Hi, we've got a new one for the online shop: a wooden robot car that kids of eight and up build themselves. It drives around the floor, notices walls and furniture, and turns away before it hits them. Parents and after-school clubs want something that works on the first evening and shows how it works, so the drive has to be in the open and put together by the child. They get a small screwdriver, with no glue, soldering, phone or computer. We plan on 20,000 kits a year. The factory does moulding, wood and sheet cutting, turned and pressed metal, printing and packing, and we buy in circuit assemblies and catalogue parts.

Built, it should stay within 155 mm long, 110 wide and 110 high, and under 220 g with cells in. It runs at 4.5 V on ordinary AA cells, since we don't want to ship lithium. I'd like 0.2 to 0.35 m/s on hard floors and tables, enough pull for a 10 degree ramp, and a way out of a corner. The child should be able to set the speed, and how near it gets before it turns, roughly 10 to 50 cm. It lives indoors, sometimes in damp rooms.

Returns are what worry me. The kit goes out in a carton of 210 x 150 x 35 mm that couriers will drop from a metre. At home someone will put the cells in backwards, hold a wheel still, or mix up left and right. A hand will press down with 30 N where the cells and switch are, and sooner or later the car runs into a wall and takes 25 N on one side of its nose. None of that should break it.

The designer's answer:

**1. What the brief comes down to**

Three loads size the structure:
- a 30 N hand on the battery box, anywhere on its top
- 25 N rearward on one side of the nose
- a held wheel, which loads the motors and electronics more than the wood

The 35 mm carton rules out shipping the car built. It goes out as flat pieces and small units. The thickest is an axle with its gear, 26 mm across.

**2. Two driven wheels and a swivel**

To leave a corner the car must turn without driving forward. A steered front axle can't do that. Two separately driven rear wheels can, with a free swivel wheel under the nose. A ball caster would be simpler, but it picks up hair and shows the child less.

The nose sweeps about 120 mm from the middle of the rear axle, so the car backs off before it turns. The battery box sits over the rear axle to load the driven wheels. They carry an estimated 62 % of the weight.

**3. Speed sets the gear ratio, and the ratio sets the gear type**

A size 130 motor runs at 9,000 rpm on 4.5 V. A 30 mm wheel at 180 rpm gives π × 0.030 × 3 = 0.28 m/s, so the ratio is 50:1.

- Spur gears in two equal stages need 7.1:1 each. With a 10-tooth pinion at module 0.5 the gear is over 36 mm across, larger than the road wheel. Three stages add shafts for the child to line up.
- A bought gearmotor hides the gears.
- A single-start worm on a 50-tooth wheel does it in one mesh, with the motor lying lengthwise.

The worm passes about 37 % of the power, which is affordable. The motor's 0.7 mN m × 50 × 0.37 gives 13 mN m per wheel. The ramp asks 0.19 × 9.81 × sin 10° × 15 mm / 2 = 2.4 mN m.

The gear's 13 mm radius inside a 15 mm wheel leaves 2 mm above the floor. That suits hard floors, not deep carpet.

**4. Holding a gear mesh in plywood**

Each drive is a box of four plates in 2.5 mm basswood plywood. Two side plates stand 20.3 mm apart, with a cross plate at each end of the motor. General slots are 2.7 mm wide with 0.2 mm play along the tab. The tabs that place the worm get only 0.05 mm.

The gear centres stand 0.12 mm wide, and thread and teeth are each thinned by 0.08 mm. The flanks bind only if the centres close by 0.25 mm. The play of axle, motor and tabs closes them by up to 0.22 mm, with the motor tilted in its plates. That leaves 0.03 mm for errors in cutting and moulding and for swelling, so a full tolerance sum must set the centres before release.

The gear's boss and a collar inside the inner plate keep the teeth under the worm, with 0.75 mm of end play. The worm is nylon. The wheel is acetal, which doesn't swell into the worm in damp air.

Both drives use the same pieces, and the worm fits either way round, so no piece has a left or right version. The child still has to build one drive with its wheel on the right and one with it on the left. The instructions, still to be made, must show the pair. With equal tabs the deck would take two drives built alike, one of them back to front or with its wheel inward. So each outer side plate has a 10 mm front tab, which goes only into the 10.2 mm slots at the deck's outer front; all the other slots for the side plates are 8.2 mm long. A wrong drive then goes in neither way, unless its side plates are swapped as well. Rebuilding a wrong one unharmed has to be tested.

A 9 x 7 mm window beside the worm marks the outer plate. Without it, side plates and road wheels would mostly hide the gears from the sides. Seen from where worm and wheel meet, the window's lower edge is 1.4 mm higher and 8.6 mm away, its upper edge 8.4 mm higher and 11.1 mm away. The mesh therefore shows over the tyre to an eye about 10 to 35° above the level.

**5. The hand on the box**

At the box's end, over the axle line, one wheel takes 30 × 79 / 89.5 = 26.5 N. It sits 10.85 mm outside the outer plate's middle, so the 2 mm axle sees 288 N mm, or 370 MPa. Its outer knurl starts 2.7 mm further out, where the stress is down to 275 MPa. The plate's hole takes 39 N on 2 × 2.5 mm, or 8 MPa, against about 25 MPa for basswood. Above the hole, the window leaves a strip 3.5 mm wide behind it and one 2.8 mm wide in front. The rear strip takes 39 × 8.4 / 12.2 = 27 N, or 3 MPa.

At the middle of the box's front edge, the swivel takes 30 × 35 / 68.4 = 15.4 N. With 21 mm of trail, the pivot pin sees 320 N mm, or 410 MPa. Both shafts are therefore C45 wire, ordered hard-drawn with a yield of at least 500 MPa. The pin is knurled where it bends most, and the knurl's grooves thin it and raise the stress there. The stress at their root has to be worked out, and a bending test must settle it; if the pin yields, it must be thicker.

One seat in a 2.5 mm deck couldn't hold that pin upright. It gets a second seat in a small plate 10 mm higher. Each seat then takes 32 N, or 6.5 MPa.

**6. A nose that meets the wall**

Infrared sensing depends on the colour of the furniture, and a bumper needs contact. A fixed 40 kHz ultrasonic module looks through the face plate instead. With the swivel wheel trailing, its barrels stand furthest forward, so they take the 25 N.

Left to the module's single short screw, that hit could tear it out. Two plywood braces, 13 mm apart, bear on the back of the sensor's board and carry the force to the deck. They also hold the pivot pin's upper seat.

A wall meets the barrel's upper rim, 30 mm above the deck. The brace's heel is 15.5 mm behind its screw, so the two screws share 25 × 30 / 15.5 = 48 N. The nearer one takes up to 1.5 times that, 73 N, if the face plate's own screws do nothing. Its slot should hold 85 to 110 N, an estimate still to be tested. These two screws are 10 mm long; the frame screws are 7 mm.

**7. Electronics that forgive**

- Three AA cells sit in a bought box with a lid and slide switch.
- Each motor stalls at 1.2 A. The dual bridge limits it to 0.71 A, and the program stops both motors when one takes over 0.5 A for a second.
- A 1.1 A resettable fuse, with a diode behind it, takes three reversed cells, but not one or two: the two that lie the same way charge the third until it may leak or burst. So the box is ordered with two ribs beside each plus contact, 0.8 mm high and 6.5 mm apart. A cell's button, at least 1 mm high and at most 5.5 mm wide, reaches the contact between them. A reversed cell's flat end, at least 7 mm wide, doesn't, and the circuit stays open.
- A step-up converter holds controller and sensor at 5 V while the motors pull the cells down.
- One trimmer sets distance, the other speed.
- The supply plug has a 2.5 mm pitch and the motor plugs 2 mm, so the supply can't go into a motor socket. Swapped motor plugs only make the car turn the other way.

Motor leads drop through 8 x 5.5 mm deck openings, which pass their 5.8 x 4.5 mm plugs. All leads run through one cable tie in front of the box.

**8. How the pieces are made**

- **17 plywood pieces:** laser cut, with no tool per outline. Most joints are tabs, slots and screws cutting into 1.8 mm edge slots.
- **Wheels, worms, gears and collars:** injection moulded. At 180,000 collars a year, one collar serves the axles, the swivel and the board's screw points.
- **Rear tyres:** moulded rubber, stretched over a rib.
- **Axles and pivot pin:** cut wire with rolled knurls; the pin is headed.
- **Control board:** FR4, etched and populated by a circuit supplier.
- **Bought:** motors (their leads soldered on at the factory), sensor, battery box, board components, connectors, 15 screws, the front wheel's O-ring, hook-and-loop pads and the tie.

**9. Order of assembly**

1. The factory presses each gear onto its axle. The estimated 180 to 300 N is too much for a child or the plywood.
2. Put the cross plates on the motor, then the worm, until the shaft bottoms.
3. Add the inner side plate, axle, outer side plate, collar and road wheel, then the inner collar.
4. Screw both drives under the deck.
5. Close the braces on the pivot plate, screw them down and press in the pin. Add the face with its sensor.
6. Build the fork round its wheel. Push on two collars, the fork and the last collar.
7. Screw down the board, plug in, stick on the box, fit the cells and tie the leads.

For service, the lid slides off sideways. The box pulls off its pads to reach the drive screws.

**10. Check against the brief**

| Target | Verdict |
|---|---|
| 155 x 110 x 110 mm | Met: 140 x 98 x 100, and 147 long in reverse, when the swivel wheel points forward |
| Under 220 g | Met on an estimate of 190 g; to be weighed |
| 4.5 V, AA cells | Met: three cells |
| 0.2 to 0.35 m/s | To be tested: 0.28 free by calculation, less under load and on tired cells |
| 10° ramp | Torque met, 13 against 2.4 mN m; tyre grip to be tested |
| Out of a corner | To be tested; it must back off first |
| Hard floors and tables | Missed on tables: nothing stops the car at the edge |
| Turns at 10 to 50 cm, speed set by hand | Trimmers fitted; to be tested, above all on curtains and thin chair legs |
| 30 N on the box | Missed in part: behind the axle, where the switch is, and at the front corners it tips the car. Elsewhere to be tested: the axle holds by calculation with hard-drawn wire, the knurled pivot pin has little margin |
| 25 N on the nose | To be tested; the brace screw has the least margin |
| Reversed cells, held wheel | To be tested: the ribs keep any reversed cell from closing the circuit, and the bridge and the program protect a held wheel |
| Left and right mixed up | To be tested: swapped motor plugs do no harm, and a 10 mm tab keeps a wrong drive out of the 8.2 mm slots, unless its side plates are swapped too; it must then come apart unharmed |
| Drive in the open | Met: the gears show from behind and below, and their mesh also from the sides, through the windows; the road wheels hide the rest from there |
| Damp rooms | To be tested: the plywood and the nylon worm both swell, which the mesh's tolerance sum must include |
| Screwdriver only, first evening | Missed at the cable tie, whose tail must be cut: a reusable strap has to replace it. The rest to be tested: children must also press on worms, wheels, collars and the pin, with forces still to be worked out |
| Carton, 1 m drop | Each piece fits; packing and drop to be tested |
| 20,000 a year | Processes suit it; not costed |

**Weak spots:** the part of the box behind the axle, with the switch, and its front corners lie outside the three wheels, so a hard press there tips the car. Feet on the side plates must catch it and still clear the ramp; the press moves outward as the car leans, so they must stand well beyond the box's edges, how far and how strong has yet to be calculated. The switch sits slightly behind the axle and needs a push along the car, not a downward one. The gear has only 2 mm of floor clearance. Nothing senses the edge of a table, so there the car needs a rim round it or a hand nearby. The brief wants tables and a falling car can hurt a child, so floor sensors front and rear must stop it at the edge; their places and stopping distance have to be worked out, and cost rises.

**Open points, not yet in the model that follows:**
- holding up release: edge sensors, feet, a strap in place of the cable tie, gear centres set by a full tolerance sum

design.py (build123d, millimetres) builds the pieces and their assembly, and ends with product, the parts list, where each made piece names the folder of its shop programs. Its other words: bodies: what moves as one, the first standing still; joins: how the copies of a body hold; joints: a tree, each at 0 in the pose drawn; holds_by: the pair that keeps a setting, or hand, or load; flexible: thin and springy; stops: copies that meet at the end of a range; couples: gears, screws, belts and cables; rolls: how it runs on the floor; cables: drawn only; order: each copy with the way it comes from, and how far; show: about six seconds of the product at work; comes_out: pulls right out; along: threaded on before the wire is fixed; yearly: how many are made in a year; spec: the ratings, loads, sizes and flows of such a product; drives: what moves each axis. Part 1 of 2:

FILE: design.py
"""Obstacle-avoiding car: a plywood kit with two worm drives, a swivel wheel and an ultrasonic sensor.

Chassis sizes count from the middle of the rear axle line: x to the left, y rearward, z up, square to the deck.
"""
from math import acos, asin, atan2, cos, degrees, hypot, pi, radians, sin, tan

from build123d import *


# Plywood and its joints
PLY = 2.5
PLAY = 0.2
MORTISE_W = PLY + PLAY
PUSH_FIT = 0.05  # tabs and seats that place the worm or the pivot pin; the soft wood gives where a cut comes out tight
TAB = 8
SPLIT_TAB_L = 2.3  # short of the plate's face, so that the screw through it bears on the plate
TAB_LEAD = 0.3  # lead-in on the corners of every tab
PILOT = 1.8  # holes and edge slots that a screw cuts its thread in
SCREW_HOLE = 2.4
SCREW_SLOT = 5  # depth of an edge slot below the shoulder
SCREW_D, SCREW_L = 2.3, 7
SENSOR_SCREW_L = 4  # its flat end stops just inside the face
BRACE_SCREW_L, BRACE_SLOT = 10, 8
BOARD_SCREW_L = 8  # cuts its thread in the deck and in a collar that covers its point

# Shafts and what is pressed on them
SHAFT = 2
SHAFT_CHAMFER = 0.3
RUNNING_HOLE = 2.2
PRESS_BORE = 1.96  # in mouldings, on straight knurls that stand out to 2.12
PIN_HOLE = 1.9  # in the deck and the pivot plate
COLLAR_BORE = 1.9  # grips plain wire too
BORE_LEAD = 0.3
END_PLAY = 0.25
BOSS_PLAY = 0.5  # at each end of a boss that is gated on its face: room for the sprue's stub
AXLE_L = 42  # stands through the inner side plate, where a collar keeps it in and ties the two plates together
AXLE_KNURLS = [(14, 21), (31.5, 41.5)]  # under the worm wheel, and under collar and road wheel
PIN_L, PIN_HEAD_D, PIN_HEAD_H = 48, 3.8, 1.2  # the swivel's pivot
PIN_KNURLS = [(28, 47.5)]  # from the thrust collars up to the head
FRONT_AXLE_L = 20
FRONT_AXLE_KNURLS = [(6, 14)]
COLLAR_D, COLLAR_L, COLLAR_EDGE = 5, 4.5, 0.3
BOSS_D, BOSS_R = 5, 0.6  # of the wheels and the worm wheel
DRAFT = tan(radians(1))

# Deck
DECK_TOP = 28.5
DECK_UNDER = DECK_TOP - PLY
DECK_W, WAIST_W = 80, 70
NOSE_Y = -116.5
TAIL_Y = 21
DECK_HALF = [(10.5, NOSE_Y), (22.5, -110), (31, -110), (DECK_W / 2, -102), (DECK_W / 2, -86), (WAIST_W / 2, -77),
             (WAIST_W / 2, -49), (DECK_W / 2, -40), (DECK_W / 2, 10), (30, TAIL_Y)]
DECK_R = 3
OPENING_X, OPENING_Y, OPENING_W, OPENING_L = 20.5, -46.5, 8, 5.5  # for the motor leads

# Face plate, from the deck's top
FACE_Y = -105.5  # the front edge of its foot
FACE_LEAN = 10  # forward; its two screws draw it down on that edge and back against the brace
FACE_HALF = [(12, 0), (16, 4), (16, 9), (20, 9), (26, 17), (26, 32), (9, 51)]
FACE_R = 1.5
FACE_TAB, FACE_MORTISE_W = 10, 3.1
FACE_SCREW_X, FACE_SCREW_Y = 8, FACE_Y + 0.9
EYE_PITCH, EYE_Z, EYE_HOLE = 26, 24, 16.5
SENSOR_SCREW_Z = 27.5

# Two braces back the face plate and the sensor, and carry the pivot pin's upper seat between them
BRACE_X, BRACE_SCREW_Y, BRACE_TAB_Y, BRACE_HEEL_Y = 6.5, -99.5, -91, -84
BRACE_LEDGE, BRACE_TOP, BRACE_TIP, BRACE_HEEL_H = 15, 28, 4, 14
PIVOT_PLATE_Z, PIVOT_PLATE_L, PIVOT_TAB = 7.5, 9, 6

# Motor, standard size 130
MOTOR_D, MOTOR_FLATS, MOTOR_L, MOTOR_CAP_L = 20.1, 15.1, 25, 5
MOTOR_BOSS_D, MOTOR_BOSS_L, MOTOR_SHAFT_L = 6.1, 1.6, 9
CAP_BOSS_D, CAP_BOSS_L = 9.8, 2.3
CAP_FLAT = 3.9  # keys the motor in its plate
TERMINAL_X, TERMINAL_BACK, TERMINAL_L, TERMINAL_T = 4.5, 22.5, 2.8, 0.3
MOTOR_PLAY = 0.2

# Worm drive, module 0.5
MODULE, PRESSURE_ANGLE = 0.5, radians(20)
TEETH = 50
LEAD = pi * MODULE
WORM_PITCH_D, WORM_L, WORM_Y = 6, 12, -9
# The flanks have 0.19 of backlash beyond the 0.06 that the worm's lead takes from straight teeth, and bind when the centres close by 0.25.
BACKLASH = 0.08  # off the thread and off each tooth
CENTRE_ALLOWANCE = 0.12
GEAR_W, GEAR_WEB, GEAR_RIM_D, GEAR_SEAT_L = 3, 1.4, 21, 8

# Drive frames
MOTOR_X = 22.5
MOTOR_Y = -12.4  # the can's front
MOTOR_Z = (MODULE * TEETH + WORM_PITCH_D) / 2 + CENTRE_ALLOWANCE
WORM_BORE_L = MOTOR_Y + MOTOR_SHAFT_L - WORM_Y  # the motor's shaft bottoms in it
FRAME_GAP = MOTOR_D + MOTOR_PLAY
FRAME_IN = MOTOR_X - FRAME_GAP / 2 - PLY
GEAR_BOSS_L = FRAME_GAP - 2 * BOSS_PLAY  # with the inner collar it keeps the worm wheel under the worm
SIDE_OFFSET = (FRAME_GAP + PLY) / 2
SIDE_XS = [side * MOTOR_X + k * SIDE_OFFSET for side in (-1, 1) for k in (-side, side)]  # inner, outer; right first
SIDE_REAR_Y, SIDE_FRONT_Y, SIDE_BOTTOM = 5.5, -44, 6
LEG_FRONT_Y, LEG_BOTTOM, SIDE_R = -8, -4, 2.5
SIDE_SCREW_Y, SIDE_TAB_PITCH = -19, 28
SIDE_TAB_YS = (SIDE_SCREW_Y - SIDE_TAB_PITCH / 2, SIDE_SCREW_Y + SIDE_TAB_PITCH / 2)
OUTER_TAB = TAB + 2  # the outer side plates' front tab keeps a drive of the wrong hand out of the deck
WINDOW_AT, WINDOW_L, WINDOW_H, WINDOW_R = (-2.5, 17.5), 9, 7, 1.5  # in the outer side plates, beside the worm
CAP_PLATE_Y = MOTOR_Y - MOTOR_L - MOTOR_PLAY - PLY / 2
SHAFT_PLATE_Y = MOTOR_Y + PLY / 2
CAP_PLATE_H = 14
SHAFT_PLATE_H = 12  # clears the worm wheel

# Rear wheels
WIDTH = 98
WHEEL_D, WHEEL_W = 30, 8.5
HUB_D, RIM_WALL = 23, 1.2
RIB_W, RIB_H = 3, 0.6  # keeps the tyre on
SPOKES, SPOKE_W, SPOKE_GROOVE, SPOKE_SUNK = 5, 3.6, 1.2, 0.3
SPOKE_ANGLE = 12
TYRE_GRIP = 0.25  # on the radius
TYRE_R, TREAD_DEPTH, TREAD_GROOVE, TREAD_PITCH, SIPES, SIPE_ANGLE = 1, 0.25, 0.6, 2.4, 20, 25
HUB_X = WIDTH / 2 - WHEEL_W
AXLE_X = FRAME_IN - END_PLAY - COLLAR_L  # its inner end, flush with the inner collar
HUB_BORE_L = AXLE_X + AXLE_L - HUB_X  # the axle bottoms in it

# Swivel, from the top of the lower fork plate
PIVOT_Y = -89
SWIVEL_ANGLE = 11
FORK_H, CHEEK_PITCH, CHEEK_W, CHEEK_END_R = 17, 13, 11.5, 6
FORK_PLATE_W, FORK_PLATE_L, FORK_PLATE_R = 21.5, 12, 2
TRAIL, AXLE_DROP = 21, 1.5
FORK_Z = DECK_UNDER - 2 * COLLAR_L - PLY - FORK_H
FRONT_WHEEL_D = 29
RING_CORD, RING_GRIP = 2.4, 0.05  # a standard O-ring 22 x 2.5 as it sits, stretched by a tenth
RING_R = (FRONT_WHEEL_D - RING_CORD) / 2
PULLEY_D = 2 * RING_R  # the groove is half the cord deep
PULLEY_W, PULLEY_WEB, PULLEY_RIM = 4, 1.8, 2
PULLEY_BOSS_L = CHEEK_PITCH - PLY - 2 * BOSS_PLAY

# Battery box for three IEC LR6 (AA) cells
BOX_L, BOX_W, BOX_H, BOX_R, BOX_EDGE = 68.5, 48, 18, 3, 0.8
BOX_Y = -11
LID_L, LID_WALL, SEAM = 58.5, 1.2, 0.1
RAIL_H, TONGUE_W, TONGUE_H = 2.2, 0.5, 0.9
CELL_D, CELL_L, CELL_PITCH, CELL_Z = 14.3, 50.3, 14.6, 8.6
CELL_RIB_GAP, CELL_RIB_W, CELL_RIB_H = 6.5, 1.2, 0.8  # a cell's button passes between them, its flat end doesn't
BAY_X, CONTACT_T, CONTACT_W, SPRING_L = -31.5, 0.4, 9, 3.4
BAY_L = CELL_L + SPRING_L + 2 * CONTACT_T
SWITCH_X, SWITCH_Y, SWITCH_TRAVEL = 29.3, 13, 3.5
KNOB_W, KNOB_L, KNOB_H = 3.6, 4, 2.3
RECESS_Y, RECESS_D, RECESS_DEPTH = -5.5, 4.5, 2.5
GRIP_X = 12
NOTCH_Y, NOTCH_Z, NOTCH_W, NOTCH_H = -10, 14, 0.8, 2  # in the lid's end
LEAD_EXIT_Y, LEAD_EXIT_Z = -18, 9
PAD_W, PAD_L, PAD_T = 15, 40, 2.5  # hook and loop: the box lifts off the four screws that hold the drives
BOX_Z = DECK_TOP + PAD_T

# Control board; its parts count from its middle
BOARD_W, BOARD_L, BOARD_T, BOARD_R = 35, 30, 1.6, 2
BOARD_Y = -68.5
BOARD_TOP = DECK_TOP + BOARD_T
BOARD_HOLES, BOARD_HOLE_D = [(-14.2, 1), (14.2, 1)], 2.7
SOCKET_Y = 14.3  # the mouths of the three rear sockets
MOTOR_SOCKET_X = 10.5
SENSOR_SOCKET_AT = (10.55, -11.5)
TRIMMER_X, TRIMMER_Y = 7.4, 0
TRIMMER_W, TRIMMER_L, TRIMMER_H, TRIMMER_ROTOR_D = 6.7, 7, 4.8, 3.2
CHIP_AT = (-11.5, -9.2)
CHIP_W, CHIP_L, CHIP_H, CHIP_SPAN, CHIP_PITCH, CHIP_LEGS = 3.9, 9.9, 1.7, 6.6, 1.27, 8  # SOP-16

# Connectors, JST PH 2.0 and XH 2.5: pitch, height, depth
PH, XH = (2, 5.4, 6), (2.5, 6, 7)
SOCKET_WALL, PLUG_IN, PLUG_OUT, KEY_W, PLUG_GRIP = 0.9, 4.5, 1.8, 1.6, 0.04
SOCKET_CHEEK, SOCKET_WING = 2.95, 1.6  # a lying socket's cheeks, beyond its end pins and behind its back
SOCKET_SLIT, SOCKET_NOTCH = 0.4, 4

# Ultrasonic module, from the middle between its barrels
SENSOR_W, SENSOR_H, SENSOR_T = 45, 20, 1.6
SENSOR_RISE, SENSOR_SOCKET_RISE = 1.5, 8.8
BARREL_D, BARREL_L, BARREL_WALL, MESH_D, MESH_T, MESH_PITCH = 16, 12.3, 0.8, 13.2, 0.3, 1

# Cable tie and leads
TIE_AT, TIE_TILT = (0, -44, 47.5), 22
TIE_BUNDLE, TIE_W, TIE_T, TIE_HEAD = 11, 2.5, 1, (3.6, 5, 4.7)
WIRE_D, BATTERY_WIRE_D = 1.2, 1.4

# The car stands nose-up on its three wheels
FRONT_AXLE_AT = (PIVOT_Y + TRAIL * cos(radians(SWIVEL_ANGLE)), FORK_Z - AXLE_DROP)
NOSE_UP = degrees(atan2(-FRONT_AXLE_AT[1], -FRONT_AXLE_AT[0]) + asin((FRONT_WHEEL_D / 2 - WHEEL_D / 2) / hypot(*FRONT_AXLE_AT)))

ON_BASE = (Align.CENTER, Align.CENTER, Align.MIN)
FROM_TOP = (Align.CENTER, Align.CENTER, Align.MAX)


def both_sides(half):
    return half + [(-x, y) for x, y in reversed(half)]


def tab(width, length=PLY):
    """A tab that stands on the x axis, with its lead-ins."""
    with BuildSketch(mode=Mode.PRIVATE) as outline:
        Rectangle(width, length, align=(Align.CENTER, Align.MIN))
        chamfer(outline.vertices().group_by(Axis.Y)[-1], TAB_LEAD)
    return outline.sketch


def press_bore(low, high, d=PRESS_BORE):
    """The half section of a bore that grips a shaft, with a lead-in at each end, from the top down."""
    r = d / 2
    return [(r + BORE_LEAD, high), (r, high - BORE_LEAD), (r, low + BORE_LEAD), (r + BORE_LEAD, low)]


def cross_plate_outline(span, height, tab_width=TAB):
    """A plate that stands between two others, with a tab in each."""
    with BuildSketch(mode=Mode.PRIVATE) as outline:
        Rectangle(span, height)
        with PolarLocations(span / 2, 2):
            add(tab(tab_width), rotation=-90)
    return outline.sketch


# ---- Plywood

def make_deck():
    with BuildPart() as deck:
        with BuildSketch() as outline:
            Polygon(*both_sides(DECK_HALF), align=None)
            fillet(outline.vertices(), DECK_R)
            for k, front_tab in enumerate((TAB, OUTER_TAB)):  # inner side plates, then outer
                for y, wide in zip(SIDE_TAB_YS, (front_tab, TAB)):
                    with Locations(*[(x, y) for x in SIDE_XS[k::2]]):
                        Rectangle(MORTISE_W, wide + PLAY, mode=Mode.SUBTRACT)
            with Locations((0, FACE_Y + (FACE_MORTISE_W - PLAY) / 2)):
                Rectangle(FACE_TAB + PLAY, FACE_MORTISE_W, mode=Mode.SUBTRACT)
            with Locations(*both_sides([(BRACE_X, BRACE_TAB_Y)])):
                Rectangle(MORTISE_W, TAB + PUSH_FIT, mode=Mode.SUBTRACT)
            with Locations(*both_sides([(FACE_SCREW_X, FACE_SCREW_Y), (BRACE_X, BRACE_SCREW_Y)]), *[(x, SIDE_SCREW_Y) for x in SIDE_XS]):
                Circle(SCREW_HOLE / 2, mode=Mode.SUBTRACT)
            with Locations((-OPENING_X, OPENING_Y), (OPENING_X, OPENING_Y)):
                Rectangle(OPENING_W, OPENING_L, mode=Mode.SUBTRACT)
            with Locations(*[(x, BOARD_Y + y) for x, y in BOARD_HOLES]):
                Circle(PILOT / 2, mode=Mode.SUBTRACT)
            with Locations((0, PIVOT_Y)):
                Circle(PIN_HOLE / 2, mode=Mode.SUBTRACT)  # grips the pivot pin's knurl
        extrude(amount=PLY)
    return deck.part


def make_face_plate():
    with BuildPart() as plate:
        with BuildSketch() as outline:
            Polygon(*both_sides(FACE_HALF), align=None)
            fillet(outline.vertices(), FACE_R)
            add(tab(FACE_TAB), rotation=180)
            with Locations((-FACE_SCREW_X, 0), (FACE_SCREW_X, 0)):
                Rectangle(PILOT, 2 * SCREW_SLOT, mode=Mode.SUBTRACT)
            with Locations((-EYE_PITCH / 2, EYE_Z), (EYE_PITCH / 2, EYE_Z)):
                Circle(EYE_HOLE / 2, mode=Mode.SUBTRACT)
            with Locations((0, SENSOR_SCREW_Z)):
                Circle(PILOT / 2, mode=Mode.SUBTRACT)
        extrude(amount=PLY)
    return plate.part


def make_face_brace():
    """Its front edge bears on the face plate up to the ledge, and on the sensor's board above it."""
    lean = radians(FACE_LEAN)

    def behind_face(gap, up):
        return FACE_Y + (PLY + gap) * cos(lean) - up * sin(lean), (PLY + gap) * sin(lean) + up * cos(lean)

    with BuildPart() as brace:
        with BuildSketch() as outline:
            Polygon((FACE_Y + PLY / cos(lean), 0), (BRACE_HEEL_Y, 0), (BRACE_HEEL_Y, BRACE_HEEL_H), behind_face(SENSOR_T + BRACE_TIP, BRACE_TOP),
                    behind_face(SENSOR_T, BRACE_TOP), behind_face(SENSOR_T, BRACE_LEDGE), behind_face(0, BRACE_LEDGE), align=None)
            fillet([*outline.vertices().sort_by(Axis.Y)[-2:], outline.vertices().group_by(Axis.X)[-1].sort_by(Axis.Y)[-1]], FACE_R)
            with Locations((BRACE_TAB_Y, 0)):
                add(tab(TAB), rotation=180)
            with Locations((BRACE_SCREW_Y, 0)):
                Rectangle(PILOT, 2 * BRACE_SLOT, mode=Mode.SUBTRACT)
            with Locations((PIVOT_Y, PIVOT_PLATE_Z + MORTISE_W / 2)):
                Rectangle(PIVOT_TAB + PUSH_FIT, MORTISE_W, mode=Mode.SUBTRACT)
        extrude(amount=PLY)
    return brace.part


def make_pivot_plate():
    with BuildPart() as plate:
        with BuildSketch():
            add(cross_plate_outline(2 * BRACE_X - PLY, PIVOT_PLATE_L, PIVOT_TAB))
            Circle(PIN_HOLE / 2, mode=Mode.SUBTRACT)
        extrude(amount=PLY)
    return plate.part


def drive_side(front_tab, window):
    with BuildPart() as plate:
        with BuildSketch() as outline:
            Polygon((SIDE_FRONT_Y, DECK_UNDER), (SIDE_FRONT_Y, SIDE_BOTTOM), (LEG_FRONT_Y, SIDE_BOTTOM), (LEG_FRONT_Y, LEG_BOTTOM),
                    (SIDE_REAR_Y, LEG_BOTTOM), (SIDE_REAR_Y, DECK_UNDER), align=None)
            leg, belly, _ = outline.vertices().group_by(Axis.Y)
            fillet([*leg, belly.sort_by(Axis.X)[0]], SIDE_R)
            for y, wide in zip(SIDE_TAB_YS, (front_tab, TAB)):
                with Locations((y, DECK_UNDER)):
                    add(tab(wide))
            with Locations((SIDE_SCREW_Y, DECK_UNDER)):
                Rectangle(PILOT, 2 * SCREW_SLOT, mode=Mode.SUBTRACT)
            with Locations((CAP_PLATE_Y, MOTOR_Z), (SHAFT_PLATE_Y, MOTOR_Z)):
                Rectangle(MORTISE_W, TAB + PUSH_FIT, mode=Mode.SUBTRACT)
            Circle(RUNNING_HOLE / 2, mode=Mode.SUBTRACT)
            if window:
                with Locations(WINDOW_AT):
                    RectangleRounded(WINDOW_L, WINDOW_H, WINDOW_R, mode=Mode.SUBTRACT)
        extrude(amount=PLY)
    return plate.part


def make_inner_side_plate():
    return drive_side(TAB, window=False)


def make_outer_side_plate():
    return drive_side(OUTER_TAB, window=True)


def cap_boss_outline(play=0):
    with BuildSketch(mode=Mode.PRIVATE) as outline:
        Circle(CAP_BOSS_D / 2 + play)
        with Locations((0, CAP_FLAT + play)):
            Rectangle(CAP_BOSS_D, CAP_BOSS_D, align=(Align.CENTER, Align.MIN), mode=Mode.SUBTRACT)
    return outline.sketch


def make_cap_plate():
    with BuildPart() as plate:
        with BuildSketch():
            add(cross_plate_outline(FRAME_GAP, CAP_PLATE_H))
            add(cap_boss_outline(MOTOR_PLAY / 2), mode=Mode.SUBTRACT)
        extrude(amount=PLY)
    return plate.part


def make_shaft_plate():
    with BuildPart() as plate:
        with BuildSketch():
            add(cross_plate_outline(FRAME_GAP, SHAFT_PLATE_H))
            Circle((MOTOR_BOSS_D + PUSH_FIT) / 2, mode=Mode.SUBTRACT)
        extrude(amount=PLY)
    return plate.part


def make_fork_cheek():
    half, axle = CHEEK_W / 2, Vector(TRAIL, -AXLE_DROP)

    def tangent_point(corner, turn):
        way = Vector(corner) - axle
        return axle + (way.normalized() * CHEEK_END_R).rotate(Axis.Z, turn * degrees(acos(CHEEK_END_R / way.length)))

    with BuildPart() as cheek:
        with BuildSketch():
            with BuildLine():
                upper, lower = tangent_point((half, FORK_H), -1), tangent_point((half, 0), 1)
                Polyline(upper, (half, FORK_H), (-half, FORK_H), (-half, 0), (half, 0), lower)
                ThreePointArc(lower, axle + Vector(CHEEK_END_R, 0), upper)
            make_face()
            with Locations(Location((0, FORK_H)), Location((0, 0), 180)):
                add(tab(TAB, SPLIT_TAB_L))
                Rectangle(PILOT, 2 * SCREW_SLOT, mode=Mode.SUBTRACT)
            with Locations(axle):
                Circle(RUNNING_HOLE / 2, mode=Mode.SUBTRACT)
        extrude(amount=PLY)
    return cheek.part


def make_fork_plate():
    with BuildPart() as plate:
        with BuildSketch():
            RectangleRounded(FORK_PLATE_W, FORK_PLATE_L, FORK_PLATE_R)
            with GridLocations(CHEEK_PITCH, 0, 2, 1):
                Rectangle(MORTISE_W, TAB + PLAY, mode=Mode.SUBTRACT)
            Circle(RUNNING_HOLE / 2, mode=Mode.SUBTRACT)
        extrude(amount=PLY)
    return plate.part


# ---- Shafts

def shaft(length):
    # Its rolled knurls are drawn smooth
    with BuildPart() as wire:
        Cylinder(SHAFT / 2, length, align=ON_BASE)
        chamfer(wire.edges().filter_by(GeomType.CIRCLE), SHAFT_CHAMFER)
    return wire.part


def make_axle():
    return shaft(AXLE_L)


def make_front_axle():
    return shaft(FRONT_AXLE_L)


def make_pivot_pin():
    with BuildPart() as pin:
        add(shaft(PIN_L + PIN_HEAD_H))
        with Locations((0, 0, PIN_L)):
            Cylinder(PIN_HEAD_D / 2, PIN_HEAD_H, align=ON_BASE)
        chamfer(pin.edges().filter_by(GeomType.CIRCLE).group_by(SortBy.RADIUS)[-1], SHAFT_CHAMFER)
    return pin.part


# ---- Mouldings

def make_collar():
    r, middle = COLLAR_D / 2, COLLAR_L / 2
    with BuildPart() as collar:
        with BuildSketch(Plane.XZ) as section:
            Polygon((r - DRAFT * middle, 0), (r, middle), (r - DRAFT * middle, COLLAR_L), *press_bore(0, COLLAR_L, COLLAR_BORE), align=None)
            fillet(section.vertices().group_by(Axis.X)[-2], COLLAR_EDGE)
        revolve(axis=Axis.Z)
    return collar.part


RIB_LOW, RIB_HIGH = (WHEEL_W - RIB_W) / 2, (WHEEL_W + RIB_W) / 2  # the hub parts at the rib's upper edge


def rim_outline(less=0):
    """The half section of the face that the tyre sits on, from the wheel's inner side to its outer."""
    r = HUB_D / 2 - less
    return [(r - DRAFT * RIB_LOW, 0), (r, RIB_LOW), (r + RIB_H - DRAFT * RIB_W, RIB_LOW), (r + RIB_H, RIB_HIGH), (r, RIB_HIGH), (r - DRAFT * RIB_LOW, WHEEL_W)]


def make_wheel_hub():
    inside, top = HUB_D / 2 - RIM_WALL, WHEEL_W - SPOKE_SUNK
    with BuildPart() as hub:
        with BuildSketch(Plane.XZ):
            Polygon(*rim_outline(), (inside + DRAFT * RIB_LOW, WHEEL_W), (inside, RIB_HIGH), (inside + DRAFT * RIB_HIGH, 0), align=None)
            Polygon((0, 0), (BOSS_D / 2 - DRAFT * RIB_HIGH, 0), (BOSS_D / 2, RIB_HIGH), (0, RIB_HIGH), align=None)
        revolve(axis=Axis.Z)
        with BuildSketch(Plane.XY.offset(RIB_HIGH)):
            with PolarLocations(0, SPOKES):
                Rectangle(inside + RIM_WALL / 3, SPOKE_W, align=(Align.MIN, Align.CENTER))
        extrude(amount=top - RIB_HIGH)
        with BuildSketch(Plane.XY.offset(top)):  # a groove makes each spoke a double one
            with PolarLocations((inside + BOSS_D / 2) / 2 - SPOKE_SUNK, SPOKES):
                SlotOverall(inside - BOSS_D / 2, SPOKE_GROOVE)
        extrude(amount=-SPOKE_GROOVE, mode=Mode.SUBTRACT)
        with BuildSketch(Plane.XZ):
            Polygon((0, 0), (0, HUB_BORE_L), (PRESS_BORE / 2, HUB_BORE_L), *press_bore(0, HUB_BORE_L)[2:], align=None)
        revolve(axis=Axis.Z, mode=Mode.SUBTRACT)
    return hub.part


def make_tyre():
    r, middle = WHEEL_D / 2, WHEEL_W / 2
    with BuildPart() as tyre:
        with BuildSketch(Plane.XZ) as section:
            Polygon((r, 0), (r, WHEEL_W), *reversed(rim_outline(TYRE_GRIP)), align=None)
            fillet(section.vertices().group_by(Axis.X)[-1], TYRE_R)
            with Locations((r, middle - TREAD_PITCH / 2), (r, middle + TREAD_PITCH / 2)):
                Rectangle(2 * TREAD_DEPTH, TREAD_GROOVE, mode=Mode.SUBTRACT)
        revolve(axis=Axis.Z)
        sipe_l = middle - TREAD_PITCH / 2 - TYRE_R / 2
        with PolarLocations(r, SIPES, start_angle=180 / SIPES):
            with Locations(*[Location((0, 0, middle + k * (middle - sipe_l / 2)), (k * SIPE_ANGLE, 0, 0)) for k in (-1, 1)]):
                Box(2 * TREAD_DEPTH, TREAD_GROOVE, sipe_l, mode=Mode.SUBTRACT)
    return tyre.part


def make_front_wheel():
    web, end, r, edge = PULLEY_WEB / 2, PULLEY_BOSS_L / 2, BOSS_D / 2, PULLEY_D / 2
    side = [(r - DRAFT * (end - web), end), (r, web), (edge - 2 * PULLEY_RIM, web), (edge - PULLEY_RIM, PULLEY_W / 2), (edge, PULLEY_W / 2)]
    with BuildPart() as wheel:
        with BuildSketch(Plane.XZ) as section:
            Polygon(*[(x, -z) for x, z in side], *reversed(side), *press_bore(-end, end), align=None)
            fillet(section.vertices().filter_by_position(Axis.X, r, edge - 2 * PULLEY_RIM), BOSS_R)
            with Locations((RING_R + RING_GRIP, 0)):
                Circle(RING_CORD / 2, mode=Mode.SUBTRACT)
        revolve(axis=Axis.Z)
    return wheel.part


def make_worm():
    """Single start, right hand; its groove starts on +x at z = 0. A blind bore in each end lets it go on either way round."""
    pitch_r, slope = WORM_PITCH_D / 2, tan(PRESSURE_ANGLE)
    tip, root, past = pitch_r + MODULE, pitch_r - 1.25 * MODULE, pitch_r + 1.2 * MODULE
    half = lambda r: (LEAD / 2 + BACKLASH) / 2 + (r - pitch_r) * slope
    with BuildPart() as groove:
        with BuildLine() as path:
            Helix(LEAD, LEAD, pitch_r)
        with BuildSketch(Plane.XZ):
            Polygon((root, -half(root)), (past, -half(past)), (past, half(past)), (root, half(root)), align=None)
        sweep(path=path.line, is_frenet=True)
    with BuildPart() as worm:
        with BuildSketch(Plane.XZ):
            neck = root - 0.1  # both ends taper to under the root, so the thread runs out
            end = [(0, WORM_BORE_L), (PRESS_BORE / 2, WORM_BORE_L), *press_bore(0, WORM_BORE_L)[2:], (neck, 0), (tip, tip - neck)]
            Polygon(*end, *[(r, WORM_L - z) for r, z in reversed(end)], align=None)
        revolve(axis=Axis.Z)
        for turn in range(-1, int(WORM_L / LEAD) + 1):
            with Locations((0, 0, turn * LEAD)):
                add(groove.part, mode=Mode.SUBTRACT)
    return worm.part


def make_worm_wheel():
    """Involute teeth, the first on +x."""
    pitch_r = MODULE * TEETH / 2
    radii = (pitch_r - 1.25 * MODULE, pitch_r, pitch_r + MODULE)
    involute = lambda r: tan(a := acos(pitch_r * cos(PRESSURE_ANGLE) / r)) - a
    half = lambda r: (LEAD / 2 - BACKLASH) / (2 * pitch_r) + involute(pitch_r) - involute(r)
    polar = lambda r, angle: (r * cos(angle), r * sin(angle))
    web, rim, seat, end, r = GEAR_WEB / 2, GEAR_W / 2, GEAR_SEAT_L / 2, GEAR_BOSS_L / 2, BOSS_D / 2
    with BuildPart() as gear:
        with BuildSketch():
            with BuildLine():
                for k in range(TEETH):
                    at, step = 2 * pi * k / TEETH, 2 * pi / TEETH
                    rising, falling = ([polar(q, at + way * half(q)) for q in radii] for way in (-1, 1))
                    ThreePointArc(*rising)
                    ThreePointArc(rising[2], polar(radii[2], at), falling[2])
                    ThreePointArc(*falling)
                    ThreePointArc(falling[0], polar(radii[0], at + step / 2), polar(radii[0], at + step - half(radii[0])))
            make_face()
            Circle(GEAR_RIM_D / 2, mode=Mode.SUBTRACT)
        extrude(amount=rim, both=True)
        with BuildSketch(Plane.XZ) as section:
            tip = r - DRAFT * (end - web)
            mouth = PRESS_BORE / 2 + BORE_LEAD + DRAFT * (end - seat)  # the bore grips in the middle, and is clear of the axle at both ends
            side = [(GEAR_RIM_D / 2 + web, web), (r, web), (tip, end), (mouth, end)]
            Polygon(*side, *press_bore(-seat, seat), *[(x, -z) for x, z in reversed(side)], align=None)
            fillet(section.vertices().group_by(Axis.X)[-2], BOSS_R)
        revolve(axis=Axis.Z)
    return gear.part


# ---- Control board

def make_control_board():
    with BuildPart() as board:
        with BuildSketch():
            RectangleRounded(BOARD_W, BOARD_L, BOARD_R)
            with Locations(*BOARD_HOLES):
                Circle(BOARD_HOLE_D / 2, mode=Mode.SUBTRACT)
        extrude(amount=BOARD_T)
    return board.part


def make_controller_chip():
    with BuildPart() as chip:
        Box(CHIP_W, CHIP_L, CHIP_H, align=ON_BASE)
        chamfer(chip.edges().group_by(Axis.Z)[-1], 0.2)
        with Locations((-CHIP_W / 4, CHIP_L / 2 - 1, CHIP_H)):
            Cylinder(0.4, 0.2, mode=Mode.SUBTRACT)  # pin 1
        with Locations((0, -CHIP_L / 4, CHIP_H)):
            Cylinder(0.9, 0.2, mode=Mode.SUBTRACT)  # ejector mark
    return chip.part


def make_controller_leg():
    root, tip, t, high = CHIP_W / 2, CHIP_SPAN / 2, 0.25, 1
    with BuildPart() as leg:
        with BuildSketch(Plane.XZ):
            Polygon((root, high), (root, high - t), (root + t, high - t), (root + 2 * t, 0), (tip, 0), (tip, t), (root + 3 * t, t), (root + 2 * t, high), align=None)
        extrude(amount=CHIP_PITCH / 6, both=True)
    return leg.part


def make_trimmer_case():
    with BuildPart() as case:
        Box(TRIMMER_W, TRIMMER_L, TRIMMER_H, align=ON_BASE)
        fillet(case.edges().filter_by(Axis.Z), 0.3)
        with Locations((0, -TRIMMER_L / 2, 0)), GridLocations(2.54, 0, 3, 1):
            Box(0.6, 0.8, TRIMMER_H, align=ON_BASE, mode=Mode.SUBTRACT)
        with Locations((0, 0, TRIMMER_H)):
            Cylinder(TRIMMER_ROTOR_D / 2 + 0.03, TRIMMER_H / 2, align=FROM_TOP, mode=Mode.SUBTRACT)
            with PolarLocations(TRIMMER_ROTOR_D - 0.5, 2, start_angle=-135, angular_range=180):  # dimples mark the ends of its travel
                Cylinder(0.3, 0.3, align=FROM_TOP, mode=Mode.SUBTRACT)
    return case.part


def make_trimmer_rotor():
    with BuildPart() as rotor:
        with Locations((0, 0, TRIMMER_H / 2)):
            Cylinder(TRIMMER_ROTOR_D / 2, TRIMMER_H / 2 + 0.2, align=ON_BASE)
        with Locations((0, 0, TRIMMER_H)), PolarLocations(0, 2, angular_range=180):
            Box(TRIMMER_ROTOR_D + 1, 0.6, 1.6, mode=Mode.SUBTRACT)
    return rotor.part


def plug_outline(series, ways, grip=0):
    """The keyed section that a plug shares with its socket."""
    pitch, high, _ = series
    with BuildSketch(mode=Mode.PRIVATE) as outline:
        Rectangle(pitch * ways + SOCKET_WALL + grip, high - 2 * SOCKET_WALL)
        Rectangle(KEY_W, (high - SOCKET_WALL) / 2, align=(Align.CENTER, Align.MIN))
    return outline.sketch


def socket(series, ways, lying):
    """The mouth lies on z = 0 and faces +z; a lying socket rests on its -y side, an upright one on its back."""
    pitch, high, deep = series
    wide = pitch * ways + 3 * SOCKET_WALL
    with BuildPart() as housing:
        Box(wide, high, deep, align=FROM_TOP)
        extrude(plug_outline(series, ways), -PLUG_IN, dir=(0, 0, 1), mode=Mode.SUBTRACT)
        if lying:  # two cheeks hold the solder tabs and run on as wings that guard the pins' tails
            cheek = pitch * (ways - 1) / 2 + SOCKET_CHEEK
            thick, back = cheek - wide / 2 + SOCKET_WALL / 2, -deep - SOCKET_WING
            with BuildSketch(Plane.YZ.offset(cheek), Plane.YZ.offset(thick - cheek)):
                Polygon((-high / 2, 0), (-high / 2, back), (0, back), (high / 4, -deep), (0, -deep), (0, 0), align=None)
            extrude(amount=-thick)
        with BuildSketch(Plane.XZ.offset(-high / 2)):  # in the roof: a notch that shows the plug, or slits that free the latch
            if series == XH:
                SlotOverall(2 * SOCKET_NOTCH, SOCKET_NOTCH, rotation=90)
            else:
                with Locations((0, -deep)), GridLocations(pitch * ways - SOCKET_WALL, 0, 2, 1):
                    Rectangle(SOCKET_SLIT, 2 * SOCKET_NOTCH)
        extrude(amount=SOCKET_WALL, mode=Mode.SUBTRACT)
        with Locations((0, high / 2 - SOCKET_WALL, -deep)):  # window in the back
            Box(pitch * ways + SOCKET_WALL if series == XH else KEY_W, 2 * SOCKET_SLIT, deep - PLUG_IN - SOCKET_SLIT, align=ON_BASE, mode=Mode.SUBTRACT)
    return housing.part


def plug(series, ways):
    pitch, high, _ = series
    with BuildPart() as housing:
        extrude(plug_outline(series, ways, PLUG_GRIP), -PLUG_IN, dir=(0, 0, 1))
        chamfer(housing.edges().group_by(Axis.Z)[0], 0.3)
        Box(pitch * ways + 2 * SOCKET_WALL, high - SOCKET_WALL, PLUG_OUT, align=ON_BASE)
    return housing.part


def make_socket_pin():
    """The tail of a lying socket's pin: from the socket's back, down to its pad."""
    t, high, out, toe = 0.5, 3, 1, 2.6
    with BuildPart() as pin:
        with BuildSketch(Plane.YZ):
            Polygon((0, high), (-out, high), (-out, t), (-toe, t), (-toe, 0), (t - out, 0), (t - out, high - t), (0, high - t), align=None)
        extrude(amount=t / 2, both=True)
    return pin.part


def make_motor_socket():
    return socket(PH, 2, lying=True)


def make_supply_socket():
    return socket(XH, 2, lying=True)


def make_sensor_socket():
    return socket(PH, 4, lying=False)


def make_motor_plug():
    return plug(PH, 2)


def make_supply_plug():
    return plug(XH, 2)


def make_sensor_plug():
    return plug(PH, 4)


# ---- Ultrasonic module: the board's front lies on z = 0

def make_sensor_board():
    with BuildPart() as board:
        with BuildSketch():
            with Locations((0, SENSOR_RISE)):
                RectangleRounded(SENSOR_W, SENSOR_H, 1)
                with GridLocations(SENSOR_W - 4, SENSOR_H - 4, 2, 2):
                    Circle(1, mode=Mode.SUBTRACT)
            with Locations((0, SENSOR_SCREW_Z - EYE_Z)):
                Circle(SCREW_HOLE / 2, mode=Mode.SUBTRACT)
        extrude(amount=-SENSOR_T)
        with Locations((0, -4, -SENSOR_T)):
            Box(CHIP_L, CHIP_W, CHIP_H, align=FROM_TOP)  # its echo timer
    return board.part


def make_sensor_barrel():
    r, inside, lip = BARREL_D / 2, BARREL_D / 2 - BARREL_WALL, BARREL_L - MESH_T
    with BuildPart() as barrel:
        with BuildSketch(Plane.XZ) as section:
            Polygon((0, 0), (r, 0), (r, BARREL_L), (MESH_D / 2, BARREL_L), (MESH_D / 2, lip), (inside, lip), (inside, 3),
                    (1, 3), (3.5, 8), (3, 8), (0, 5), align=None)  # the sound cone stands inside
            fillet(section.vertices().group_by(Axis.X)[-1].sort_by(Axis.Y)[-1], 0.6)
        revolve(axis=Axis.Z)
    return barrel.part


def make_sensor_mesh():
    count = int(MESH_D / MESH_PITCH)
    with BuildPart() as mesh:
        with BuildSketch(Plane.XY.offset(BARREL_L - 2 * MESH_T)):
            Circle(BARREL_D / 2 - BARREL_WALL)
            with Locations(*[at for at in GridLocations(MESH_PITCH, MESH_PITCH, count, count).local_locations if at.position.length < (MESH_D - MESH_PITCH / 2) / 2]):
                Rectangle(MESH_PITCH / 2, MESH_PITCH / 2, mode=Mode.SUBTRACT)
        extrude(amount=MESH_T)
    return mesh.part


# ---- Motor: the can's front lies on z = 0, the shaft points to +z

def motor_outline(z):
    with BuildSketch(Plane.XY.offset(z), mode=Mode.PRIVATE) as outline:
        Circle(MOTOR_D / 2)
        Rectangle(MOTOR_D + 1, MOTOR_FLATS, mode=Mode.INTERSECT)
    return outline.sketch


def make_motor_can():
    with BuildPart() as can:
        extrude(motor_outline(0), MOTOR_CAP_L - MOTOR_L, dir=(0, 0, 1))
        fillet(can.edges().group_by(Axis.Z)[-1], 0.9)
        Cylinder(MOTOR_BOSS_D / 2, MOTOR_BOSS_L, align=ON_BASE)
        with Locations((0, 0, -MOTOR_L / 2)), GridLocations(5, MOTOR_FLATS, 2, 2):
            Box(1.6, 0.8, 6, mode=Mode.SUBTRACT)  # dents that hold the magnets
        Cylinder(SHAFT / 2 + 0.02, 2 * MOTOR_L, mode=Mode.SUBTRACT)
    return can.part


def make_motor_cap():
    with BuildPart() as cap:
        extrude(motor_outline(-MOTOR_L), MOTOR_CAP_L, dir=(0, 0, 1))
        fillet(cap.edges().group_by(Axis.Z)[0], 0.9)
        with BuildSketch(Plane.XY.offset(-MOTOR_L)):
            add(cap_boss_outline())
            with Locations((0, -2.4)):
                Rectangle(5, 1, mode=Mode.SUBTRACT)  # vent
        extrude(amount=-CAP_BOSS_L)
        Cylinder(SHAFT / 2 + 0.02, 3 * MOTOR_L, mode=Mode.SUBTRACT)
    return cap.part


def make_motor_terminal():
    with BuildPart() as terminal:
        with BuildSketch():
            Rectangle(2, TERMINAL_L, align=(Align.CENTER, Align.MAX))
        extrude(amount=TERMINAL_T)
        fillet(terminal.edges().filter_by(Axis.Z).group_by(Axis.Y)[0], 0.7)
    return terminal.part


def make_motor_shaft():
    with BuildPart() as rotor:
        with Locations((0, 0, MOTOR_SHAFT_L)):
            Cylinder(SHAFT / 2, MOTOR_SHAFT_L + MOTOR_L + CAP_BOSS_L / 2, align=FROM_TOP)
        chamfer(rotor.edges().filter_by(GeomType.CIRCLE), 0.2)
    return rotor.part


# ---- Battery box: its underside lies on z = 0, the lid slides off towards -x

BOX_END = -BOX_L / 2
FROM_END = (Align.MIN, Align.CENTER, Align.MIN)
BAY_W = 3 * CELL_PITCH


def box_body():
    with BuildPart(mode=Mode.PRIVATE) as body:
        with BuildSketch(Plane.YZ):
            RectangleRounded(BOX_W, BOX_H, BOX_R, align=(Align.CENTER, Align.MIN))
        extrude(amount=BOX_L / 2, both=True)
        fillet(body.edges().group_by(Axis.X)[0] + body.edges().group_by(Axis.X)[-1], BOX_EDGE)
    return body.part


def make_battery_case():
    rail_w = BOX_W - 2 * (LID_WALL + SEAM)
    with BuildPart() as case:
        add(box_body())
        with Locations((BOX_END, 0, BOX_H / 2)):
            Box(LID_L + SEAM, BOX_W, BOX_H, align=FROM_END, mode=Mode.SUBTRACT)
        with Locations((BOX_END + LID_WALL + SEAM, 0, BOX_H / 2)):  # the rails that the lid hooks under
            Box(LID_L - LID_WALL, rail_w - 2 * TONGUE_W, RAIL_H, align=FROM_END)
            Box(BAY_X - BOX_END - LID_WALL - SEAM, BAY_W - 2 * BOX_R, CONTACT_W / 2, align=FROM_END)
            with Locations((0, 0, TONGUE_H + 2 * SEAM)):
                Box(LID_L - LID_WALL, rail_w, RAIL_H - TONGUE_H - 2 * SEAM, align=FROM_END)
        with BuildSketch(Plane.YZ.offset(BAY_X)):
            with Locations((0, CELL_Z)):
                with Locations((0, (CELL_PITCH - CELL_D) / 2)), GridLocations(CELL_PITCH, 0, 3, 1):
                    Circle(CELL_PITCH / 2)
                with Locations((0, -CONTACT_W / 2)):
                    Rectangle(2 * CELL_PITCH + CONTACT_W, BOX_H, align=(Align.CENTER, Align.MIN))
                Rectangle(BAY_W, BOX_H, align=(Align.CENTER, Align.MIN))
        extrude(amount=BAY_L, mode=Mode.SUBTRACT)
        for x, row, cells in ((0, 0.5, 2), (0, -1, 1), (BAY_L - CONTACT_T, -0.5, 2), (BAY_L - CONTACT_T, 1, 1)):  # each contact sits in a frame
            with Locations((BAY_X + x + CONTACT_T / 2, row * CELL_PITCH, CELL_Z)):
                wide = CONTACT_W + (cells - 1) * CELL_PITCH
                Box(3 * CONTACT_T, wide + 1, CONTACT_W + 1)
                Box(CONTACT_T, wide, CONTACT_W, mode=Mode.SUBTRACT)
                with Locations((CONTACT_T if x == 0 else -CONTACT_T, 0, 1)):
                    Box(CONTACT_T, wide - 1, CONTACT_W + 1, mode=Mode.SUBTRACT)
        for x, row in ((CONTACT_T, -1), (CONTACT_T, 1), (BAY_L - CONTACT_T - CELL_RIB_H, 0)):  # ribs keep a reversed cell off each plus contact
            with Locations((BAY_X + x, row * CELL_PITCH, CELL_Z)), GridLocations(0, CELL_RIB_GAP + CELL_RIB_W, 1, 2):
                Box(CELL_RIB_H, CELL_RIB_W, CONTACT_W + 1, align=(Align.MIN, Align.CENTER, Align.CENTER))
        with Locations((SWITCH_X, SWITCH_Y, BOX_H)):
            Box(KNOB_W + 2 * SEAM, KNOB_L + SWITCH_TRAVEL, LID_WALL, align=FROM_TOP, mode=Mode.SUBTRACT)
            with Locations((0, 0, -LID_WALL)):
                Box(KNOB_W + 1 + 2 * SEAM, KNOB_L + SWITCH_TRAVEL + 1, 1 + SEAM, align=FROM_TOP, mode=Mode.SUBTRACT)
        with Locations((SWITCH_X, RECESS_Y, BOX_H)):  # the switch cover's screw sits at the bottom of its recess
            Cylinder(RECESS_D / 2, RECESS_DEPTH, align=FROM_TOP, mode=Mode.SUBTRACT)
            with Locations((0, 0, -RECESS_DEPTH)):
                Cone(1.8, 1.2, 1.2, align=ON_BASE)
                with Locations((0, 0, 0.4)), PolarLocations(0, 2, angular_range=180):
                    Box(2, 0.4, 1, align=ON_BASE, mode=Mode.SUBTRACT)
    return case.part


def make_battery_lid():
    with BuildPart() as lid:
        add(box_body())
        with Locations((BOX_END, 0, BOX_H / 2 + SEAM)):
            Box(LID_L, BOX_W, BOX_H, align=FROM_END, mode=Mode.INTERSECT)
        with BuildSketch(Plane.YZ.offset(BOX_END + LID_WALL)):
            with Locations((0, BOX_H / 2)):
                RectangleRounded(BOX_W - 2 * LID_WALL, BOX_H - 2 * LID_WALL, BOX_R - LID_WALL)
            with Locations((0, BOX_H / 2 + SEAM)), GridLocations(BOX_W - 2 * LID_WALL, 0, 2, 1):
                Rectangle(2 * TONGUE_W, 2 * TONGUE_H, mode=Mode.SUBTRACT)
            with Locations((0, CELL_Z - CELL_D / 2 + CELL_PITCH)), GridLocations(CELL_PITCH, 0, 3, 1):  # ribs keep the cells down
                Rectangle(LID_WALL, BOX_R, align=(Align.CENTER, Align.MIN), mode=Mode.SUBTRACT)
        extrude(amount=LID_L, mode=Mode.SUBTRACT)
        with BuildSketch(Plane.XY.offset(BOX_H)):  # thumb grip
            with Locations((GRIP_X, 0)):
                Polygon((0, 0), (3, -3.5), (3, -2.3), (1, 0), (3, 2.3), (3, 3.5), align=None)
                for x, length in ((4.4, 8), (6.2, 10)):
                    with Locations((x, 0)):
                        Rectangle(0.7, length)
        extrude(amount=-0.3, mode=Mode.SUBTRACT)
        with BuildSketch(Plane.YZ.offset(BOX_END)):
            with Locations((NOTCH_Y, NOTCH_Z)):
                SlotOverall(NOTCH_H, NOTCH_W, rotation=90)
        extrude(amount=LID_WALL / 2, mode=Mode.SUBTRACT)
    return lid.part


def make_battery_switch():
    with BuildPart() as knob:
        with Locations((0, 0, -LID_WALL - SEAM / 2)):
            Box(KNOB_W, KNOB_L, KNOB_H + LID_WALL, align=ON_BASE)
            chamfer(knob.edges().group_by(Axis.Z)[-1], 0.3)
            Box(KNOB_W + 1, KNOB_L, 1, align=FROM_TOP)
    return knob.part


def contact(cells, spring):
    """A plate on z = 0 that spans so many cells along y, with a conical spring for the first."""
    with BuildPart() as plate:
        with Locations((0, (cells - 1) * CELL_PITCH / 2)):
            Box(CONTACT_W, CONTACT_W + (cells - 1) * CELL_PITCH, CONTACT_T, align=ON_BASE)
        if spring:
            with Locations((0, 0, CONTACT_T)):
                Cone(3.8, 2.5, SPRING_L, align=ON_BASE)
                Cone(3.2, 1.9, SPRING_L, align=ON_BASE, mode=Mode.SUBTRACT)
    return plate.part


def make_battery_link():
    return contact(2, spring=True)


def make_battery_minus_contact():
    return contact(1, spring=True)


def make_battery_plus_contact():
    return contact(1, spring=False)


def make_cell():
    with BuildPart() as cell:
        Cylinder(CELL_D / 2, CELL_L - 1.2, align=ON_BASE)
        fillet(cell.edges().filter_by(GeomType.CIRCLE), 0.5)
        Cylinder(2.55, CELL_L, align=ON_BASE)
    return cell.part


# ---- Small bought parts

def make_box_pad():
    with BuildPart() as pad:
        Box(PAD_W, PAD_L, PAD_T, align=ON_BASE)
    return pad.part


def make_front_tyre():
    with BuildPart() as ring:
        Torus(RING_R, RING_CORD / 2)
    return ring.part


def tapping_screw(d, length, pointed=True):
    r, head, high = d / 2, 0.95 * d, 0.83 * d
    tip, taper = (0.1 * d, 0.8 * d) if pointed else (PILOT / 2 - 0.1, 0.15 * d)
    with BuildPart() as screw:
        with BuildSketch(Plane.XZ) as section:
            Polygon((0, -length), (tip, -length), (r, taper - length), (r, 0), (head, 0), (head, high), (0, high), align=None)
            fillet(section.vertices().group_by(Axis.X)[-1].sort_by(Axis.Y)[-1], 0.4 * d)
        revolve(axis=Axis.Z)
        with BuildSketch(Plane.XZ.offset(-0.1 * d), Plane.YZ.offset(-0.1 * d)):  # cross recess
            Polygon((-0.5 * d, high), (-0.15 * d, 0.25 * d), (0.15 * d, 0.25 * d), (0.5 * d, high), align=None)
        extrude(amount=0.2 * d, mode=Mode.SUBTRACT)
    return screw.part


def make_frame_screw():
    return tapping_screw(SCREW_D, SCREW_L)


def make_sensor_screw():
    return tapping_screw(SCREW_D, SENSOR_SCREW_L, pointed=False)


def make_brace_screw():
    return tapping_screw(SCREW_D, BRACE_SCREW_L)


def make_board_screw():
    return tapping_screw(SCREW_D, BOARD_SCREW_L)


def make_cable_tie():
    r = TIE_BUNDLE / 2
    with BuildPart() as tie:
        with Locations((-r - TIE_T / 2 - TIE_HEAD[0] / 2, 0, 0)):
            Box(*TIE_HEAD)
            fillet(tie.edges(), 0.6)
            Box(TIE_T, TIE_HEAD[1] + 0.6, TIE_W)  # the tail, cut short
        with BuildSketch():
            Circle(r + TIE_T)
            Circle(r, mode=Mode.SUBTRACT)
        extrude(amount=TIE_W / 2, both=True)
    return tie.part


# ---- Places

SIDES = (-1, 1)  # right, left
CHASSIS = Location((0, 0, WHEEL_D / 2), (-NOSE_UP, 0, 0))
FORK = CHASSIS * Location((0, PIVOT_Y, FORK_Z), (0, 0, SWIVEL_ANGLE))
BOX = CHASSIS * Location((0, BOX_Y, BOX_Z))
BOARD = CHASSIS * Location((0, BOARD_Y, BOARD_TOP))
FACE = CHASSIS * Location((0, FACE_Y, DECK_TOP), (90 + FACE_LEAN, 0, 0)) * Location((0, 0, -PLY))
SENSOR = FACE * Location((0, EYE_Z, 0))
TIE = CHASSIS * Location(TIE_AT, (0, TIE_TILT, 0))
FLIP = Rotation(180, 0, 0)
UPRIGHT = Location(Plane.YZ)  # a plate's x runs rearward and its y up
REARWARD = Location(Plane((0, 0, 0), x_dir=(-1, 0, 0), z_dir=(0, 1, 0)))
WORM_PHASE = 270 + 360 * WORM_Y / LEAD  # brings the groove over the wheel's top tooth
PIVOT_PLATE = CHASSIS * Location((0, PIVOT_Y, DECK_TOP + PIVOT_PLATE_Z))


def on_axle(side, x, turn=0):
    """On a rear axle, x from the car's middle, facing outward."""
    return CHASSIS * Location(Plane((side * x, 0, 0), x_dir=(0, 0, 1), z_dir=(side, 0, 0))) * Rotation(0, 0, turn)


def on_motor(side, y=MOTOR_Y):
    return CHASSIS * Location((side * MOTOR_X, y, MOTOR_Z)) * REARWARD


def on_front_axle(x=0):
    return FORK * Location((x, TRAIL, -AXLE_DROP)) * UPRIGHT


def in_bay(x, row, facing):
    """On the axis of a cell, x from the bay's right end."""
    return BOX * Location((BAY_X + x, row * CELL_PITCH, CELL_Z), (0, 90 * facing, 0))


def lying_socket(x, series):
    return BOARD * Location((x, SOCKET_Y, series[1] / 2)) * REARWARD


MOTOR_SOCKETS = [lying_socket(side * MOTOR_SOCKET_X, PH) for side in SIDES]
SUPPLY_SOCKET = lying_socket(0, XH)
SENSOR_SOCKETS = [BOARD * Location((*SENSOR_SOCKET_AT, PH[2])), SENSOR * Location((0, SENSOR_SOCKET_RISE, -SENSOR_T - PH[2]), (0, 180, 0))]
SOCKET_PINS = [BOARD * Location((x + k * series[0] / 2, SOCKET_Y - series[2], 0)) for x, series in ((-MOTOR_SOCKET_X, PH), (MOTOR_SOCKET_X, PH), (0, XH)) for k in SIDES]
TRIMMERS = [BOARD * Location((side * TRIMMER_X, TRIMMER_Y, 0)) for side in SIDES]
CHIP = BOARD * Location(CHIP_AT)
CHIP_LEG_PLACES = [CHIP * Rotation(0, 0, turn) * Location((0, (k - (CHIP_LEGS - 1) / 2) * CHIP_PITCH, 0)) for turn in (0, 180) for k in range(CHIP_LEGS)]


def point(place, x=0, y=0, z=0):
    return list((place * Location((x, y, z))).position)


def way(place, x, y, z):
    return list((Vector(point(place, x, y, z)) - place.position).normalized())

if __name__ == "__main__":
    brace, brace_screw = make_face_brace(), make_brace_screw()
    inner_side, outer_side = make_inner_side_plate(), make_outer_side_plate()
    cap_plate, shaft_plate = make_cap_plate(), make_shaft_plate()
    cheek, fork_plate, axle, collar = make_fork_cheek(), make_fork_plate(), make_axle(), make_collar()
    hub, tyre, worm, worm_wheel = make_wheel_hub(), make_tyre(), make_worm(), make_worm_wheel()
    can, cap, terminal, motor_shaft = make_motor_can(), make_motor_cap(), make_motor_terminal(), make_motor_shaft()
    screw, board_screw, pad, cell, link = make_frame_screw(), make_board_screw(), make_box_pad(), make_cell(), make_battery_link()
    barrel, mesh, sensor_socket, sensor_plug = make_sensor_barrel(), make_sensor_mesh(), make_sensor_socket(), make_sensor_plug()
    motor_socket, motor_plug, pin, leg = make_motor_socket(), make_motor_plug(), make_socket_pin(), make_controller_leg()
    trimmer, rotor = make_trimmer_case(), make_trimmer_rotor()
    assembly = Compound(children=[
        CHASSIS * Location((0, 0, DECK_UNDER)) * make_deck(),  # Deck-1
        FACE * make_face_plate(),  # Face plate-1
        *[CHASSIS * Location((side * BRACE_X - PLY / 2, 0, DECK_TOP)) * UPRIGHT * brace for side in SIDES],  # Face brace
        PIVOT_PLATE * make_pivot_plate(),  # Pivot plate-1
        *[CHASSIS * Location((x - PLY / 2, 0, 0)) * UPRIGHT * inner_side for x in SIDE_XS[::2]],  # Inner side plate
        *[CHASSIS * Location((x - PLY / 2, 0, 0)) * UPRIGHT * outer_side for x in SIDE_XS[1::2]],  # Outer side plate
        *[on_motor(side, CAP_PLATE_Y - PLY / 2) * cap_plate for side in SIDES],  # Cap plate
        *[on_motor(side) * shaft_plate for side in SIDES],  # Shaft plate
        *[on_motor(side) * can for side in SIDES],  # Motor can
        *[on_motor(side) * cap for side in SIDES],  # Motor cap
        *[on_motor(side) * Location((k * TERMINAL_X, -MOTOR_FLATS / 2, -TERMINAL_BACK)) * terminal for side in SIDES for k in SIDES],  # Motor terminal
        *[on_motor(side) * motor_shaft for side in SIDES],  # Motor shaft
        *[on_motor(side, WORM_Y) * Rotation(0, 0, WORM_PHASE) * worm for side in SIDES],  # Worm
        *[on_axle(side, MOTOR_X) * worm_wheel for side in SIDES],  # Worm wheel
        *[on_axle(side, AXLE_X) * axle for side in SIDES],  # Axle
        *[on_axle(side, HUB_X - COLLAR_L) * collar for side in SIDES],  # Collar
        *[on_axle(side, HUB_X, SPOKE_ANGLE) * hub for side in SIDES],  # Wheel hub
        *[on_axle(side, HUB_X) * tyre for side in SIDES],  # Tyre
        PIVOT_PLATE * Location((0, 0, PLY - PIN_L)) * make_pivot_pin(),  # Pivot pin-1
        *[CHASSIS * Location((0, PIVOT_Y, z)) * collar for z in (DECK_UNDER - COLLAR_L, DECK_UNDER - 2 * COLLAR_L, FORK_Z - PLY - END_PLAY - COLLAR_L)],  # Collar
        *[FORK * Location((side * CHEEK_PITCH / 2 - PLY / 2, 0, 0)) * UPRIGHT * cheek for side in SIDES],  # Fork cheek
        *[FORK * Location((0, 0, z)) * fork_plate for z in (-PLY, FORK_H)],  # Fork plate
        on_front_axle(-FRONT_AXLE_L / 2) * make_front_axle(),  # Front axle-1
        on_front_axle() * make_front_wheel(),  # Front wheel-1
        on_front_axle() * make_front_tyre(),  # Front tyre-1
        *[CHASSIS * Location((x, SIDE_SCREW_Y, DECK_TOP)) * screw for x in SIDE_XS],  # Frame screw
        *[CHASSIS * Location((side * FACE_SCREW_X, FACE_SCREW_Y, DECK_UNDER)) * FLIP * screw for side in SIDES],  # Frame screw
        *[FORK * Location((side * CHEEK_PITCH / 2, 0, -PLY)) * FLIP * screw for side in SIDES],  # Frame screw
        *[FORK * Location((side * CHEEK_PITCH / 2, 0, FORK_H + PLY)) * screw for side in SIDES],  # Frame screw
        *[CHASSIS * Location((side * BRACE_X, BRACE_SCREW_Y, DECK_UNDER)) * FLIP * brace_screw for side in SIDES],  # Brace screw
        SENSOR * make_sensor_board(),  # Sensor board-1
        *[SENSOR * Location((side * EYE_PITCH / 2, 0, 0)) * barrel for side in SIDES],  # Sensor barrel
        *[SENSOR * Location((side * EYE_PITCH / 2, 0, 0), (0, 0, 45)) * mesh for side in SIDES],  # Sensor mesh
        SENSOR_SOCKETS[1] * sensor_socket,  # Sensor header-1
        FACE * Location((0, SENSOR_SCREW_Z, -SENSOR_T)) * FLIP * make_sensor_screw(),  # Sensor screw-1
        BOARD * Location((0, 0, -BOARD_T)) * make_control_board(),  # Control board-1
        *[BOARD * Location(at) * board_screw for at in BOARD_HOLES],  # Board screw
        *[BOARD * Location((*at, -BOARD_T - PLY - COLLAR_L)) * collar for at in BOARD_HOLES],  # Collar
        *[on_axle(side, AXLE_X) * collar for side in SIDES],  # Collar
        CHIP * make_controller_chip(),  # Controller chip-1
        *[place * leg for place in CHIP_LEG_PLACES],  # Controller leg
        *[place * trimmer for place in TRIMMERS],  # Trimmer case
        *[place * rotor for place in TRIMMERS],  # Trimmer rotor
        *[place * motor_socket for place in MOTOR_SOCKETS],  # Motor socket
        SUPPLY_SOCKET * make_supply_socket(),  # Supply socket-1
        *[place * pin for place in SOCKET_PINS[:4]],  # Motor socket pin
        *[place * pin for place in SOCKET_PINS[4:]],  # Supply socket pin
        SENSOR_SOCKETS[0] * sensor_socket,  # Sensor socket-1
        *[place * motor_plug for place in MOTOR_SOCKETS],  # Motor plug
        SUPPLY_SOCKET * make_supply_plug(),  # Supply plug-1
        *[place * sensor_plug for place in SENSOR_SOCKETS],  # Sensor plug
        *[CHASSIS * Location((side * MOTOR_X, BOX_Y, DECK_TOP)) * pad for side in SIDES],  # Box pad
        BOX * make_battery_case(),  # Battery case-1
        BOX * make_battery_lid(),  # Battery lid-1
        BOX * Location((SWITCH_X, SWITCH_Y + SWITCH_TRAVEL / 2, BOX_H)) * make_battery_switch(),  # Battery switch-1
